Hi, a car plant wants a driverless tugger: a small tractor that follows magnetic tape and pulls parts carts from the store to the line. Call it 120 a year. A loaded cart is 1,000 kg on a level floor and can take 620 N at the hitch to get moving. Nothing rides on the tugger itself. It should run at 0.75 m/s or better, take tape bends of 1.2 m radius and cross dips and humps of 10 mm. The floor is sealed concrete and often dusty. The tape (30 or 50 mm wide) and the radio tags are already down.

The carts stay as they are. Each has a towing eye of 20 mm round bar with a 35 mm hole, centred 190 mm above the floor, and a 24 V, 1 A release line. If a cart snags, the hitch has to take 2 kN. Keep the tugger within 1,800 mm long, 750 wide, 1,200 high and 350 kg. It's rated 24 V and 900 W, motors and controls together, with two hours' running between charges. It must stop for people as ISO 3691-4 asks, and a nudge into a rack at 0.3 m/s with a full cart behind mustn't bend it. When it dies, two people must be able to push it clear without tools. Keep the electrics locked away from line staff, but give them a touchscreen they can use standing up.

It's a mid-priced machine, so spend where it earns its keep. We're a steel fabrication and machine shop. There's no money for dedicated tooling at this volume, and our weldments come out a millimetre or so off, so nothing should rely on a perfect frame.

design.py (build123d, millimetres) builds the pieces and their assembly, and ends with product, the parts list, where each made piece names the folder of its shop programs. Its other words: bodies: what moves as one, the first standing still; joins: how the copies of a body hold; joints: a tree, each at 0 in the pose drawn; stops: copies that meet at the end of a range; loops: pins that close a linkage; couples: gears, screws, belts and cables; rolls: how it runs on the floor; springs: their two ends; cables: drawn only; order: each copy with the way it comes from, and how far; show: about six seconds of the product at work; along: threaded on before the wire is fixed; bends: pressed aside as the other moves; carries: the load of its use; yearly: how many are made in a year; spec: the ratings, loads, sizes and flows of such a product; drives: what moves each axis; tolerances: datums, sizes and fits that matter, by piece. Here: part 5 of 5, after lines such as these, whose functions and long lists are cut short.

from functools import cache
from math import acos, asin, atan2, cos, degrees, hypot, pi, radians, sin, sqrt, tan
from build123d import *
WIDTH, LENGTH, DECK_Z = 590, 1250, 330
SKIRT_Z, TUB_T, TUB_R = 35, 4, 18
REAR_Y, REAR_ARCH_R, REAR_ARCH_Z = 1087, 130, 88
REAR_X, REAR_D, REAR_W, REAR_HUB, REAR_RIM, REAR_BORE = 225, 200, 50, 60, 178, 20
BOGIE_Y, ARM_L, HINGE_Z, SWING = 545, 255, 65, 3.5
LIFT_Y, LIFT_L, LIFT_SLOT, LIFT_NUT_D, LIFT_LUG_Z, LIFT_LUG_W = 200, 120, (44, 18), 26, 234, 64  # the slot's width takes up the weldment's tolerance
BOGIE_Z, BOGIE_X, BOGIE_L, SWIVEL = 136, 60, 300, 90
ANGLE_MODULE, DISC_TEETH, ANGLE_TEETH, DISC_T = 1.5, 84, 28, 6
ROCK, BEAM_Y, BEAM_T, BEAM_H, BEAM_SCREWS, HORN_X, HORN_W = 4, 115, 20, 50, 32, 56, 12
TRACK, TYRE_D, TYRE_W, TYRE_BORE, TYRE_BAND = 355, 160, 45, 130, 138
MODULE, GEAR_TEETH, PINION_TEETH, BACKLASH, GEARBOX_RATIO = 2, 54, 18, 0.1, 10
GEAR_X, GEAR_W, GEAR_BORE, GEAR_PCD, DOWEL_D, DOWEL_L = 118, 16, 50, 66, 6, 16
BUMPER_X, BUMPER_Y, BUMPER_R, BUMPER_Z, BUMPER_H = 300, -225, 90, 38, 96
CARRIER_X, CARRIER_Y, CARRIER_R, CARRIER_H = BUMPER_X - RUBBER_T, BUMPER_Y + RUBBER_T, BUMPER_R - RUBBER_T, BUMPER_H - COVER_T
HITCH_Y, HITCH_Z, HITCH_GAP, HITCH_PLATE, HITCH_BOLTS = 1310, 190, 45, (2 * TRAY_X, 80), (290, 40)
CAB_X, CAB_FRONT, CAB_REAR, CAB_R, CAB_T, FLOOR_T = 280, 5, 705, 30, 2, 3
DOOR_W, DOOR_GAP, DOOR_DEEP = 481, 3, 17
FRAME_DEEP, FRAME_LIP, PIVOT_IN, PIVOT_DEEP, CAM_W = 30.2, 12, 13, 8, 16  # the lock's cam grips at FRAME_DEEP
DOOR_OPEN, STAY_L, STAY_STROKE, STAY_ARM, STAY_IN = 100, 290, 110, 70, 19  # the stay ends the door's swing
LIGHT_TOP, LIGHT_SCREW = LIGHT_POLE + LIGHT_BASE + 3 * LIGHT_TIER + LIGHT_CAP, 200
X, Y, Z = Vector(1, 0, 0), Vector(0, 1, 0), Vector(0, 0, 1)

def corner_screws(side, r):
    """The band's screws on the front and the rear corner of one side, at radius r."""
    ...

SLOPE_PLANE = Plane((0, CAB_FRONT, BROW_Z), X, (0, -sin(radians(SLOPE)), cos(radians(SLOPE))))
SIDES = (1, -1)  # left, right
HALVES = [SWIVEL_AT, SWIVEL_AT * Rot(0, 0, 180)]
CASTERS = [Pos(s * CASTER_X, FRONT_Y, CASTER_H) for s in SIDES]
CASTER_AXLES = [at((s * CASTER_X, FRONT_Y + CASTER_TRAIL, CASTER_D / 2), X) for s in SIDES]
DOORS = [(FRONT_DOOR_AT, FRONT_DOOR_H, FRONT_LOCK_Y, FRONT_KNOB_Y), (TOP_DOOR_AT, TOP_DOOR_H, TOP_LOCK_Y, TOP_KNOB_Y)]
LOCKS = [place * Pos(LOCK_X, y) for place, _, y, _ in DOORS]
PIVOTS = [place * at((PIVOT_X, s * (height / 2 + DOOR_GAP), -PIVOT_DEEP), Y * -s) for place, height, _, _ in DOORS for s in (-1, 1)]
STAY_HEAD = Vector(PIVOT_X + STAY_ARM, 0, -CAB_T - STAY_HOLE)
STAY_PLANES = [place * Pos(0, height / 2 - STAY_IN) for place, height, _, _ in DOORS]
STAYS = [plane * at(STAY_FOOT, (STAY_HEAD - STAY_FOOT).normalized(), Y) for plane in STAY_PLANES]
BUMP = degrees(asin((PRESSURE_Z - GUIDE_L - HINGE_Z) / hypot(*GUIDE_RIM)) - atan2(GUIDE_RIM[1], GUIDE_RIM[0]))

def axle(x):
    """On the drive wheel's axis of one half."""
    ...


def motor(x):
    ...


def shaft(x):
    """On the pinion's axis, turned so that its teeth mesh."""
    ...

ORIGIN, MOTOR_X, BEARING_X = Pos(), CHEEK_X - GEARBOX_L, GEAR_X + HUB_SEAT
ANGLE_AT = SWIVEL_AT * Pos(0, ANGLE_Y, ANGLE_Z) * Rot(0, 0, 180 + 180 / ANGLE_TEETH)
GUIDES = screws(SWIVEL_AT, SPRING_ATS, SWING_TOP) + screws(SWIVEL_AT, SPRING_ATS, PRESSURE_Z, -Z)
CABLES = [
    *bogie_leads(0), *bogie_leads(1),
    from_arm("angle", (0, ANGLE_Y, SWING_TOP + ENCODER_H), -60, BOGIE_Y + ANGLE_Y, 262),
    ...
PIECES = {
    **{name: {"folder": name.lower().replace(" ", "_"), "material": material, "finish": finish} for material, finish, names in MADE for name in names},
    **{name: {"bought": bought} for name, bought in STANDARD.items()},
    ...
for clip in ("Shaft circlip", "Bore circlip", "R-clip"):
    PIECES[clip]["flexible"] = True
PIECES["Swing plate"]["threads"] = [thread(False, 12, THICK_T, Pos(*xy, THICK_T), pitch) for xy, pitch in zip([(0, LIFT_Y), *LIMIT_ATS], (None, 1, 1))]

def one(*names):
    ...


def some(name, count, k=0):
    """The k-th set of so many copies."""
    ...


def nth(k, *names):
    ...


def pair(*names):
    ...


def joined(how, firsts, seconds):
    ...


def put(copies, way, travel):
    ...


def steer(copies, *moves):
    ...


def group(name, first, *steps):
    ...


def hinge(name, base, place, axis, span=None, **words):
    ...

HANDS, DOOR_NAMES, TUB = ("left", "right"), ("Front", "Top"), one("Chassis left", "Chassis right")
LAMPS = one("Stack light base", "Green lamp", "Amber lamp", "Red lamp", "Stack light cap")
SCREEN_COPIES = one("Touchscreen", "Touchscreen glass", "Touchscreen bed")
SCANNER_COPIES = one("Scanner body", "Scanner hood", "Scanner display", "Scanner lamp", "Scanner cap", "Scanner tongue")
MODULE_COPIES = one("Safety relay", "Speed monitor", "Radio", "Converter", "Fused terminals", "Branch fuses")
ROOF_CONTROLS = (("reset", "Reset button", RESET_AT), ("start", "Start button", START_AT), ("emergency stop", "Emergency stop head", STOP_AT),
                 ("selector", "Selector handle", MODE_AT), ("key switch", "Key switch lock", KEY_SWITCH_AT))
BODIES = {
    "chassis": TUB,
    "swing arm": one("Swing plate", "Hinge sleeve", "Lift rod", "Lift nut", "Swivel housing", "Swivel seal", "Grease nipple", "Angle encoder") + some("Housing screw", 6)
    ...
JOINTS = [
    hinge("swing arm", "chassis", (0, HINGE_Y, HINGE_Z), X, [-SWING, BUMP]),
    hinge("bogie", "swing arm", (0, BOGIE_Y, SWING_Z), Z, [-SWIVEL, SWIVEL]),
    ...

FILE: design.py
JOINS = [
    *joined("weld", TUB[:1], TUB[1:]),
    *joined("weld", TUB, one("Caster bed", "Bulkhead", "Pressure plate", "Battery tray", "Hitch backing", "Tag shelf") + some("Cross tube", 3)),
    *joined("weld", one("Battery tray"), one("Bulkhead", "Hitch backing") + pair("Wheel pad")),
    *joined("weld", pair("Top rail"), one("Bulkhead") + some("Cross tube", 3)),
    *joined("weld", one("Band half", "Deck"), nth(1, "Band half")), *joined("weld", one("Band half"), one("Deck")),
    *joined("weld", some("Deck nut", 8), one("Deck")), *joined("weld", one("Cabinet floor"), some("Floor nut", 6)),
    *joined("weld", one("Caster bed") + nth(1, "Cross tube"), pair("Hinge hanger")), *joined("weld", one("Bulkhead"), one("Lift lug")),
    *joined("weld", one("Hitch plate"), pair("Hitch jaw") + one("Hitch stop")),
    *joined("weld", one("Bumper wall"), one("Bumper back", "Strap tab") + some("Cover tab", 4)), *joined("weld", one("Bumper wall", "Bumper back"), pair("Bumper rib")),
    *joined("weld", one("Scanner drum"), one("Drum lid") + pair("Drum lug")),
    *joined("weld", one("Swing plate", "Hinge sleeve"), pair("Swing arm")),
    *joined("weld", one("Bogie plate"), pair("Rocker lug")),
    *joined("weld", one("Cabinet wall"), one("Cabinet top", "Cabinet back", "Cabinet floor", "Front door frame")),
    *joined("weld", one("Cabinet back"), one("Cabinet top", "Cabinet floor") + some("Weld stud", 4)),
    *joined("weld", one("Cabinet top"), one("Top door frame")),
    *joined("press", one("Swivel housing"), one("Swivel seal") + pair("Swivel bearing cup")),
    *joined("press", one("Post"), pair("Swivel bearing cone")),
    *joined("press", one("Backplate"), some("Standoff", 6)),
    *joined("press", one("Hinge sleeve"), pair("Hinge bush")), *joined("press", one("Hitch pin"), one("Pin handle")),
    *joined("snap", one("Bulkhead"), some("Bulkhead grommet", 3)),
    ["Bumper grommet-1", "Bumper back-1", "snap"], ["Scanner grommet-1", "Scanner shelf-1", "snap"], ["Blanking grommet-1", "Cabinet top-1", "snap"],
    *joined("snap", one("DIN rail"), MODULE_COPIES),
]
COUPLES = [{"follows": "angle sensor", "drive": "bogie", "ratio": -DISC_TEETH / ANGLE_TEETH, "between": one("Angle pinion", "Angle disc")}]
for k, hand in enumerate(HANDS):
    door_name, (door_place, *_) = DOOR_NAMES[k].lower(), DOORS[k]
    BODIES |= {
        f"{hand} wheel": nth(k, "Wheel hub", "Wheel gear", "Dowel", "Tyre band", "Tyre tread", "Bearing spacer", "Bore circlip", "Hub cap")
        + some("Hub cap screw", 4, k) + some("Gear screw", 6, k) + some("Wheel bearing outer", 2, k),
        f"{hand} pinion": nth(k, "Pinion", "Gearbox output", "Key", "Pinion washer", "Pinion screw"),
        f"{hand} rotor": nth(k, "Motor rotor", "Gearbox input", "Collar screw"),
        f"{hand} caster": nth(k, "Caster fork"),
        f"{hand} caster wheel": nth(k, "Caster centre", "Caster tread"),
        f"{hand} rear wheel": nth(k, "Rear centre", "Rear tread"),
        f"{door_name} lock": nth(k, "Lock plug", "Lock cam"),
        f"{door_name} stay": nth(k, "Stay tube"),
        f"{door_name} stay rod": nth(k, "Stay rod"),
    }
    JOINTS += [
        hinge(f"{hand} wheel", "rocker", (HALVES[k] * axle(TRACK / 2)).position, X),
        hinge(f"{hand} pinion", "rocker", (HALVES[k] * motor(GEAR_X)).position, X),
        hinge(f"{hand} rotor", "rocker", (HALVES[k] * motor(MOTOR_X)).position, X),
        hinge(f"{hand} caster", "chassis", CASTERS[k].position, Z),
        hinge(f"{hand} caster wheel", f"{hand} caster", CASTER_AXLES[k].position, X),
        hinge(f"{hand} rear wheel", "chassis", (SIDES[k] * REAR_X, REAR_Y, REAR_D / 2), X),
        hinge(f"{door_name} door", "chassis", PIVOTS[2 * k].position, -Plane(door_place).y_dir, [0, DOOR_OPEN], holds_by=nth(k, "Stay tube", "Stay rod"), after={f"{door_name} lock": 90}),
        hinge(f"{door_name} lock", f"{door_name} door", LOCKS[k].position, Plane(door_place).z_dir, [0, 90], holds_by=nth(k, "Lock barrel", "Lock plug")),
        hinge(f"{door_name} stay", "chassis", STAYS[k].position, Plane(door_place).y_dir),
        {**hinge(f"{door_name} stay rod", f"{door_name} stay", STAYS[k].position, Plane(STAYS[k]).z_dir), "type": "slide"},
    ]
    JOINS += [
        *joined("weld", [TUB[k]], nth(k, "Front arch lip", "Rear arch lip", "Wheel pad", "Top rail")),
        *joined("weld", nth(k, "Fork top"), some("Fork leg", 2, k)),
        *joined("press", nth(k, "Wheel hub"), nth(k, "Tyre band", "Dowel") + some("Wheel bearing outer", 2, k)),
        *joined("press", nth(k, "Gear case"), nth(k, "Case seal") + some("Case dowel", 2, k)),
        *joined("press", nth(k, "Rocker lug"), nth(k, "Rocker bush")), *joined("press", nth(k, "Rocker beam"), nth(1 - k, "Beam dowel") + nth(2 + k, "Beam dowel")),
        *joined("glue", [TUB[k]], some("Band pad", 2, k)),
        *joined("clamp", nth(k, "Gearbox input"), nth(k, "Motor rotor")),
        *joined("weld", one(f"{DOOR_NAMES[k]} door frame"), some("Pivot pad", 2, k)),
        [f"{DOOR_NAMES[k]} door frame-1", f"Stay foot-{k + 1}", "weld"], *joined("weld", one(f"{DOOR_NAMES[k]} door"), nth(k, "Stay tab") + one(f"{DOOR_NAMES[k]} door rib")),
        *joined("glue", one(f"{DOOR_NAMES[k]} gasket"), one(f"{DOOR_NAMES[k]} door frame")),
    ]
    COUPLES += [
        {"follows": f"{hand} pinion", "drive": f"{hand} wheel", "ratio": -GEAR_TEETH / PINION_TEETH, "between": nth(k, "Pinion", "Wheel gear")},
        {"follows": f"{hand} rotor", "drive": f"{hand} pinion", "ratio": GEARBOX_RATIO, "between": nth(k, "Gearbox input", "Gearbox output"), "unit": True},
    ]


def wheel_steps(k):
    """The gear case is shut in between the tyre and the gear."""
    out = X * SIDES[k]
    inner, outer = [nth(2 * k + n, "Wheel bearing inner", "Wheel bearing outer") for n in (0, 1)]
    return [
        group(f"gear case {k + 1}", nth(k, "Gear case"), put(nth(k, "Case seal"), -out, 40), put(some("Case dowel", 2, k), -out, 20), put(nth(k + 1, "Grease nipple"), Y * -SIDES[k], 20)),
        group(f"drive wheel {k + 1}", nth(k, "Wheel hub"), put(nth(k, "Tyre band", "Tyre tread"), out, 60), put([f"@gear case {k + 1}"], -out, 50), put(nth(k, "Dowel"), -out, 40),
              put(nth(k, "Wheel gear"), -out, 40), put(some("Gear screw", 6, k), -out, 50),
              put(inner, out, 60), put(nth(k, "Bearing spacer"), out, 50), put(outer, out, 30), put(nth(k, "Bore circlip"), out, 20)),
        put([f"@drive wheel {k + 1}"], out, 110), *[steer(some("Case screw", 4, k)[n::2], -out * 30, Z * 100 * s) for n, s in enumerate(SIDES)],
        put(nth(k, "Shaft circlip"), out, 20), put(nth(k, "Hub cap"), out, 20), put(some("Hub cap screw", 4, k), out, 20),
    ]


def half_steps(k):
    """One half of the drive is built on its cheek."""
    out = X * SIDES[k]
    return group(
        f"drive half {k + 1}", nth(k, "Cheek"), put(nth(k, "Stub axle"), -out, 110),
        group(f"geared motor {k + 1}", nth(k, "Gearbox case", "Gearbox output", "Gearbox input"),
              put(nth(k, "Motor stator", "Motor rotor", "Motor brake", "Motor encoder"), -out, 60), put(some("Motor screw", 4, k), -out, 150), put(nth(k, "Collar screw"), Z, 50),
              put(nth(k, "Key"), Plane(HALVES[k] * shaft(0)).x_dir, 40)),
        put([f"@geared motor {k + 1}"], -out, 60), put(some("Cheek screw", 8, k), out, 100),
        put(nth(k, "Pinion"), out, 100), put(nth(k, "Pinion washer"), out, 80), put(nth(k, "Pinion screw"), out, 80), *wheel_steps(k))


def guide_steps(k):
    ahead = Y * -SIDES[k]
    return [
        put(nth(k, "Rocker shim"), -Z, 80), put(nth(k, "Rocker pin"), ahead, 50),
        group(f"guide {k + 1}", nth(k, "Sensor bracket"), put(nth(k, "Guide sensor"), ahead, 20), put(some("Sensor screw", 2, k), -ahead, 60)),
        put([f"@guide {k + 1}"], ahead, 70), put(some("Bracket screw", 2, k), Z, 110),
    ]


def outer_wheel_steps(k):
    out = X * SIDES[k]
    return [
        steer(nth(k, "Caster plate", "Caster fork", "Caster centre", "Caster tread"), out * -10, Z * -230), put(some("Caster bolt", 4, k), -Z, 230),
        group(f"rear wheel {k + 1}", nth(k, "Fork top"), put(some("Fork leg", 2, k), -Z, 20), put(nth(k, "Rear centre", "Rear tread", "Rear bearings"), -Z, 140),
              put(nth(k, "Rear axle"), -out, 110), put(nth(k, "Axle washer"), out, 30), put(nth(k, "Axle nut"), out, 30)),
        put([f"@rear wheel {k + 1}"], -Z, 240), put(some("Fork screw", 4, k), -Z, 250),
    ]


def frame_steps(k):
    up, out = Plane(DOORS[k][0]).y_dir, Plane(DOORS[k][0]).z_dir
    return group(f"{DOOR_NAMES[k]} frame", one(f"{DOOR_NAMES[k]} door frame"), put(nth(2 * k, "Pivot pad"), -up, 20), put(nth(2 * k + 1, "Pivot pad"), up, 20), put(nth(k, "Stay foot"), -out, 20))


PAST_RIB = (DOOR_DEEP + FRAME_DEEP - CAB_T) / 2 - PIVOT_DEEP


def door_steps(k):
    name, face = DOOR_NAMES[k], Plane(DOORS[k][0])
    out, up = face.z_dir, face.y_dir
    screen = [put(SCREEN_COPIES, out, 70), put(some("Touchscreen clamp", 4), -out, 50)]
    return [
        put(one(f"{name} gasket"), out, 60),
        group(f"{name} door leaf", one(f"{name} door"), put(one(f"{name} door rib"), -out, 30), put(nth(k, "Stay tab"), -out, 30), put(nth(k, "Lock barrel", "Lock plug"), out, 50),
              put(nth(k, "Lock nut"), -out, 50), put(nth(k, "Door knob"), out, 20), put(nth(k, "Knob screw"), -out, 50), *screen[:2 * k],
              put(nth(2 * k + 1, "Stay spacer"), -out, 40), put(nth(k, "Stay tube", "Stay rod"), -out, 40), put(nth(2 * k + 1, "Stay pin"), up, 60)),
        put([f"@{name} door leaf"], out, 230), put(some("Door spacer", 2, k), out, 40),
        *[steer(nth(2 * k + n, "Door pivot"), up * 70 * s, out * -PAST_RIB, X * 50, out * -100 + X * 80, Z * -800) for n, s in enumerate((1, -1))],  # the fitter holds the leaf open for these
        steer(nth(2 * k, "Stay spacer"), X * 60, Z * -800), steer(nth(2 * k, "Stay pin"), up * -30, X * 60, Z * -800),
        steer(nth(k, "Lock cam"), out * -95 - X * 130, Z * -800),
    ]


BAND_SCREWS = [place for s in SIDES for place in corner_screws(s, TUB_R)]
FROM_BELOW = (Y * -170, Z * -520)  # through the cabinet's open floor
# A jack squeezes the springs as the drive unit is raised; they are listed at their fitted length
# Pivots, stay pins and lock cams are fitted by hand with their door open; the order brings them from below to a shut door
ORDER = [
    {"put": TUB[:1]},
    put(one("Front arch lip", "Rear arch lip", "Wheel pad", "Caster bed", "Pressure plate", "Bulkhead", "Tag shelf") + some("Cross tube", 3), -X, WIDTH),
    put(one("Battery tray"), -X, WIDTH), put(one("Hitch backing"), Z, 200), put(nth(1, "Wheel pad"), -X, 150),
    group("right side", TUB[1:], put(nth(1, "Front arch lip", "Rear arch lip"), X, 320)), put(["@right side"], -X, 320), put(pair("Top rail"), Z, 20),
    put(pair("Hinge hanger"), -Z, 260), put(one("Lift lug"), Z, 110), put(some("Bulkhead grommet", 3), Y, 20),

    group("scanner", one("Scanner shelf"), put(one("Scanner cradle"), Z, 100), put(pair("Cradle screw"), Z, 100), put(SCANNER_COPIES, Z, 100),
          put(some("Scanner screw", 2), X, 50), put(some("Scanner screw", 2, 1), -X, 50),
          group("drum", one("Scanner drum"), put(pair("Drum lug"), -Z, 20), put(one("Drum lid"), Z, 20)), put(["@drum"], Z, 200), put(pair("Drum screw"), -Z, 20)),
    group("bumper", one("Bumper wall"), put(pair("Bumper rib"), Z, 70), put(one("Bumper back"), Y, 20), put(some("Cover tab", 4), Z, 20),
          put(one("Strap tab"), -Z, 50), put(one("Static strap"), -Z, 50),
          put(pair("Strap screw"), -Y, 20), put(one("Sensing bumper"), -Y, 240), put(some("Edge screw", 4), Y, 90), put(nth(4, "Edge screw"), -X, 80), put(nth(5, "Edge screw"), X, 80),
          put(one("Bumper cover"), Z, 20), put(some("Cover screw", 4), Z, 20)),
    put(["@bumper"], -Y, 30), put(some("Bumper screw", 4), Y, 20), put(["@scanner"], -Y, 250), put(some("Shelf screw", 4), Y, 20), put(one("Bumper grommet", "Scanner grommet"), Y, 20),
    put(one("Tag spacer"), -Z, 130), put(one("Tag reader"), -Z, 120), put(pair("Tag screw"), -Z, 130),
    group("clevis", one("Hitch plate"), put(one("Hitch stop"), Y, 20), put(pair("Hitch jaw"), Y, 50)), put(["@clevis"], Y, 20), put(some("Hitch bolt", 4), Y, 170),
    put(one("Charge socket", "Cart socket"), Y, 40), steer(pair("Socket nut"), Y * -100, Z * 260),
    put(some("Spring guide", 2, 1), -Z, 310), put(some("Guide screw", 2, 1), -Z, 320),

    half_steps(0), half_steps(1),
    *[group(f"beam {k + 1}", nth(k, "Rocker beam"), put(nth(1 - k, "Beam dowel"), X, 20), put(nth(2 + k, "Beam dowel"), -X, 20)) for k in (0, 1)],
    group("drive unit", ["@drive half 1"], put(["@beam 1"], -X, 230), put(["@beam 2"], -X, 230), put(some("Beam screw", 4), X, 120),
          put(["@drive half 2"], -X, 230), put(some("Beam screw", 4, 1), -X, 120),
          group("yoke", one("Bogie plate"), put(pair("Rocker lug"), -Z, 20), put(one("Post"), Z, 20), put(some("Post screw", 6), -Z, 130), put(one("Angle disc"), Z, 100), put(some("Disc screw", 3), Z, 100),
                put(one("Stop sleeve"), Z, 100), put(one("Stop screw"), Z, 120), *[steer(nth(k, "Rocker bush"), Y * 20 * s, Z * -60) for k, s in enumerate(SIDES)]),
          put(["@yoke"], Z, 120), *guide_steps(0), *guide_steps(1),
          group("swing arm", one("Swing plate"), put(pair("Swing arm"), -Z, 20), put(one("Hinge sleeve"), X, 200), *[put(nth(k, "Hinge bush"), X * s, 110) for k, s in enumerate(SIDES)],
                put(one("Swivel housing"), -Z, 80), put(some("Housing screw", 6), Z, 70), put(one("Swivel bearing cup", "Swivel bearing cone"), -Z, 50), put(one("Swivel seal"), -Z, 30),
                put(one("Grease nipple"), Y, 20), put(one("Angle encoder", "Angle encoder shaft"), Z, 80), put(pair("Encoder screw"), Z, 60),
                put(one("Angle pinion"), -Z, 40), put(one("Set screw"), Plane(ANGLE_AT).y_dir, 20), put(pair("Stop post"), -Z, 40), put(pair("Stop post screw"), Z, 60),
                put(pair("Limit switch"), Z, 60), put(pair("Limit switch nut"), Z, 60), put(pair("Spring guide"), Z, 60), put(pair("Guide screw"), Z, 70),
                put(one("Lift rod"), Z, 70), put(one("Jam nut"), Z, LIFT_L)),
          put(["@swing arm"], Z, 200), put(nth(1, "Swivel bearing cup", "Swivel bearing cone"), Z, 180), put(one("Dust ring"), Z, 160), put(one("Bearing nut"), Z, 160), put(one("Locking screw"), X, 20),
          put(pair("Spring"), Z, 200)),
    put(["@drive unit"], -Z, 400),
    put(pair("Hinge shim"), -Z, 80), steer(one("Cross shaft"), X * 130, Z * -120), put(pair("Grub screw"), -Z, 60), put(one("Lift nut"), Z, 100), put(nth(1, "Jam nut"), Z, 80),
    *outer_wheel_steps(0), *outer_wheel_steps(1),

    *[put([copy], Plane(place).z_dir, 20) for copy, place in zip(some("Band pad", 4), BAND_SCREWS)],
    group("deck", one("Deck"), put(some("Deck nut", 8), -Z, 20), put(one("Band half"), X, 320), put(nth(1, "Band half"), -X, 320)), put(["@deck"], Z, 170),
    put(one("Power entry", "Signal entry"), Z, 20), put(some("Entry screw", 8), Z, 40),
    *[put([copy], Plane(place).z_dir, 20) for copy, place in zip(some("Band screw", 4), BAND_SCREWS)],
    put(pair("Battery"), Z, 340), put(pair("Tie rod"), Z, 350), put(pair("Tie nut"), -Z, 60),
    put(one("Battery clamp"), Z, 120), put(some("Tie nut", 2, 1), Z, 120), put(one("Battery plug", "Main fuse"), Z, 120), put(pair("Plug screw", "Fuse screw"), Z, 120),
    steer(nth(1, "Battery plug"), Y * -20, Z * 120),

    group("cabinet", one("Cabinet wall"), frame_steps(0), put(["@Front frame"], Y, 720),
          group("roof", one("Cabinet top"), frame_steps(1), put(["@Top frame"], -SLOPE_PLANE.z_dir, 200)), put(["@roof"], Z, 200),
          group("floor", one("Cabinet floor"), put(some("Floor nut", 6), Z, 20)), put(["@floor"], -Z, 20),
          group("back", one("Cabinet back"), put(some("Weld stud", 4), -Y, 20)), put(["@back"], Y, 50), steer(some("Backplate spacer", 4), *FROM_BELOW),
          steer(one("Fan frame", "Fan rotor", "Isolator", "Isolator spindle"), *FROM_BELOW), put(pair("Filter"), Y, 20), put(some("Fan screw", 4) + some("Filter screw", 4), Y, 60),
          steer(one("Fan guard"), *FROM_BELOW), steer(some("Fan nut", 8), *FROM_BELOW),
          put(nth(2, "Panel nut"), Y, 20), put(one("Isolator knob"), Y, 40), put(one("Isolator screw"), Y, 20),
          put(one("Brake release barrel", "Brake release handle"), Y, 40), steer(one("Brake release nut"), *FROM_BELOW), steer(one("Brake release contacts"), *FROM_BELOW),
          put(pair("Button barrel") + one(*[piece for _, piece, _ in ROOF_CONTROLS], "Selector barrel", "Key switch barrel", "Emergency stop barrel", "Sounder", "Antenna", "Blanking grommet", "Stack light pole"), Z, 50),
          put(LAMPS, Z, 20), put(one("Stack light screw"), Z, LIGHT_SCREW + 10),
          put(pair("Button nut", "Panel nut") + one("Selector nut", "Key switch nut", "Emergency stop nut", "Antenna nut"), -Z, 50),
          put(pair("Button contacts") + one("Selector contacts", "Key switch contacts", "Emergency stop contacts"), -Z, 20),
          group("backplate", one("Backplate"), put(some("Standoff", 6), Y, 20), put(pair("Servo drive", "Contactor") + one("Power block", "DIN rail", "Controller board"), -Y, 20),
                put(some("Device screw", 10) + some("Board screw", 6) + pair("Rail screw"), -Y, 80), *[put([copy], -Y, 80) for copy in MODULE_COPIES]),
          steer(["@backplate"], Y * -20, Z * -420), steer(some("Backplate nut", 4), Y * -150, Z * -500), *door_steps(1), *door_steps(0)),
    put(["@cabinet"], Z, 80), put(some("Cabinet screw", 6), -Z, 330),
    put(one("Battery lid"), Z, 20), put(some("Lid screw", 4), Z, 20),
    put(one("Cart drawbar"), Y, 140), group("pin", one("Hitch pin"), put(one("Pin handle"), X, 80)), put(["@pin"], Z, 100), put(one("R-clip"), -X, 100),
]

product = {
    "name": "Tape-guided tugger AGV",
    "yearly": 120,
    "pieces": PIECES,
    "bodies": BODIES,
    "joins": JOINS,
    "joints": JOINTS,
    "stops": [
        {"joint": "swing arm", "at": -SWING, "between": one("Lift nut", "Lift lug")},
        {"joint": "swing arm", "at": BUMP, "between": one("Spring guide") + nth(2, "Spring guide")},
        *[{"joint": "rocker", "at": s * ROCK, "between": one("Rocker beam", "Bogie plate")} for s in SIDES],
        *[{"joint": "bogie", "at": s * SWIVEL, "between": one("Stop sleeve") + nth(k, "Stop post")} for k, s in enumerate(SIDES)],
        *[{"joint": f"{name.lower()} door", "at": DOOR_OPEN, "between": nth(k, "Stay tube", "Stay rod")} for k, name in enumerate(DOOR_NAMES)],
    ],
    "loops": [{"between": [f"{name.lower()} stay rod", f"{name.lower()} door"], "at": list((plane * Pos(STAY_HEAD)).position), "axis": list(Plane(plane).y_dir)}
              for name, plane in zip(DOOR_NAMES, STAY_PLANES)],
    "couples": COUPLES,
    "bends": [one(f"{name} gasket", f"{name} {piece}") for name in DOOR_NAMES for piece in ("door", "door rib")],
    "springs": [{"copy": f"Spring-{k + 1}", "from": ["swing arm", list(GUIDES[k].position)], "to": ["chassis", list(GUIDES[k + 2].position)]} for k in (0, 1)],
    "drives": [{"joint": f"{hand} wheel", "by": nth(k, "Motor stator", "Motor rotor"), "rated": 34, "peak": 90, "speed": 600, "brake": True} for k, hand in enumerate(HANDS)],
    "rolls": {"along": [0, -1, 0], "wheels": [[f"{hand} {wheel}", f"{tyre}-{k + 1}"] for k, hand in enumerate(HANDS)
                                              for wheel, tyre in (("wheel", "Tyre tread"), ("caster wheel", "Caster tread"), ("rear wheel", "Rear tread"))]},
    "tolerances": {"together": [["Wheel hub", "Wheel gear"]]},  # the dowel hole is reamed through both, and they stay a pair
    "cables": CABLES,
    "order": ORDER,
    "show": [
        {"light": True, "seconds": 0.5},
        {"move": {"roll": 700}, "seconds": 2},
        {"move": {"swing arm": 3.3, "rocker": 3, "hitch.tilt": 5}, "seconds": 0.4},
        {"move": {"rocker": -3, "hitch.tilt": -5}, "seconds": 0.5},
        {"move": {"swing arm": 0, "rocker": 0, "hitch.tilt": 0}, "seconds": 0.4},
        {"move": {"bogie": 60, "left caster": 50, "right caster": 40, "hitch.turn": -35}, "seconds": 1},
        {"move": {"bogie": -45, "left caster": -30, "right caster": -38, "hitch.turn": 25}, "seconds": 1.2},
        {"move": {"bogie": 0, "left caster": 0, "right caster": 0, "hitch.turn": 0, "roll": 1100}, "seconds": 1.2},
    ],
    "carries": [{"on": one("Hitch pin"), "newtons": 620, "way": [0, 1, 0]}],  # a cart of 1,000 kg on a level floor; it is towed, and nothing is carried
    "spec": {
        "grams": 250000,
        "volts": 24, "watts": 900,
        "loads": [{"on": "Hitch pin-1", "newtons": 2000, "way": [0, 1, 0], "at": [0, HITCH_Y, HITCH_Z]},
                  {"on": "Bumper wall-1", "newtons": 6000, "way": [0, 1, 0], "at": [0, CARRIER_Y, BUMPER_Z + CARRIER_H / 2]}],  # the train at 0.3 m/s, stopped within the rubber's depth
    },
}
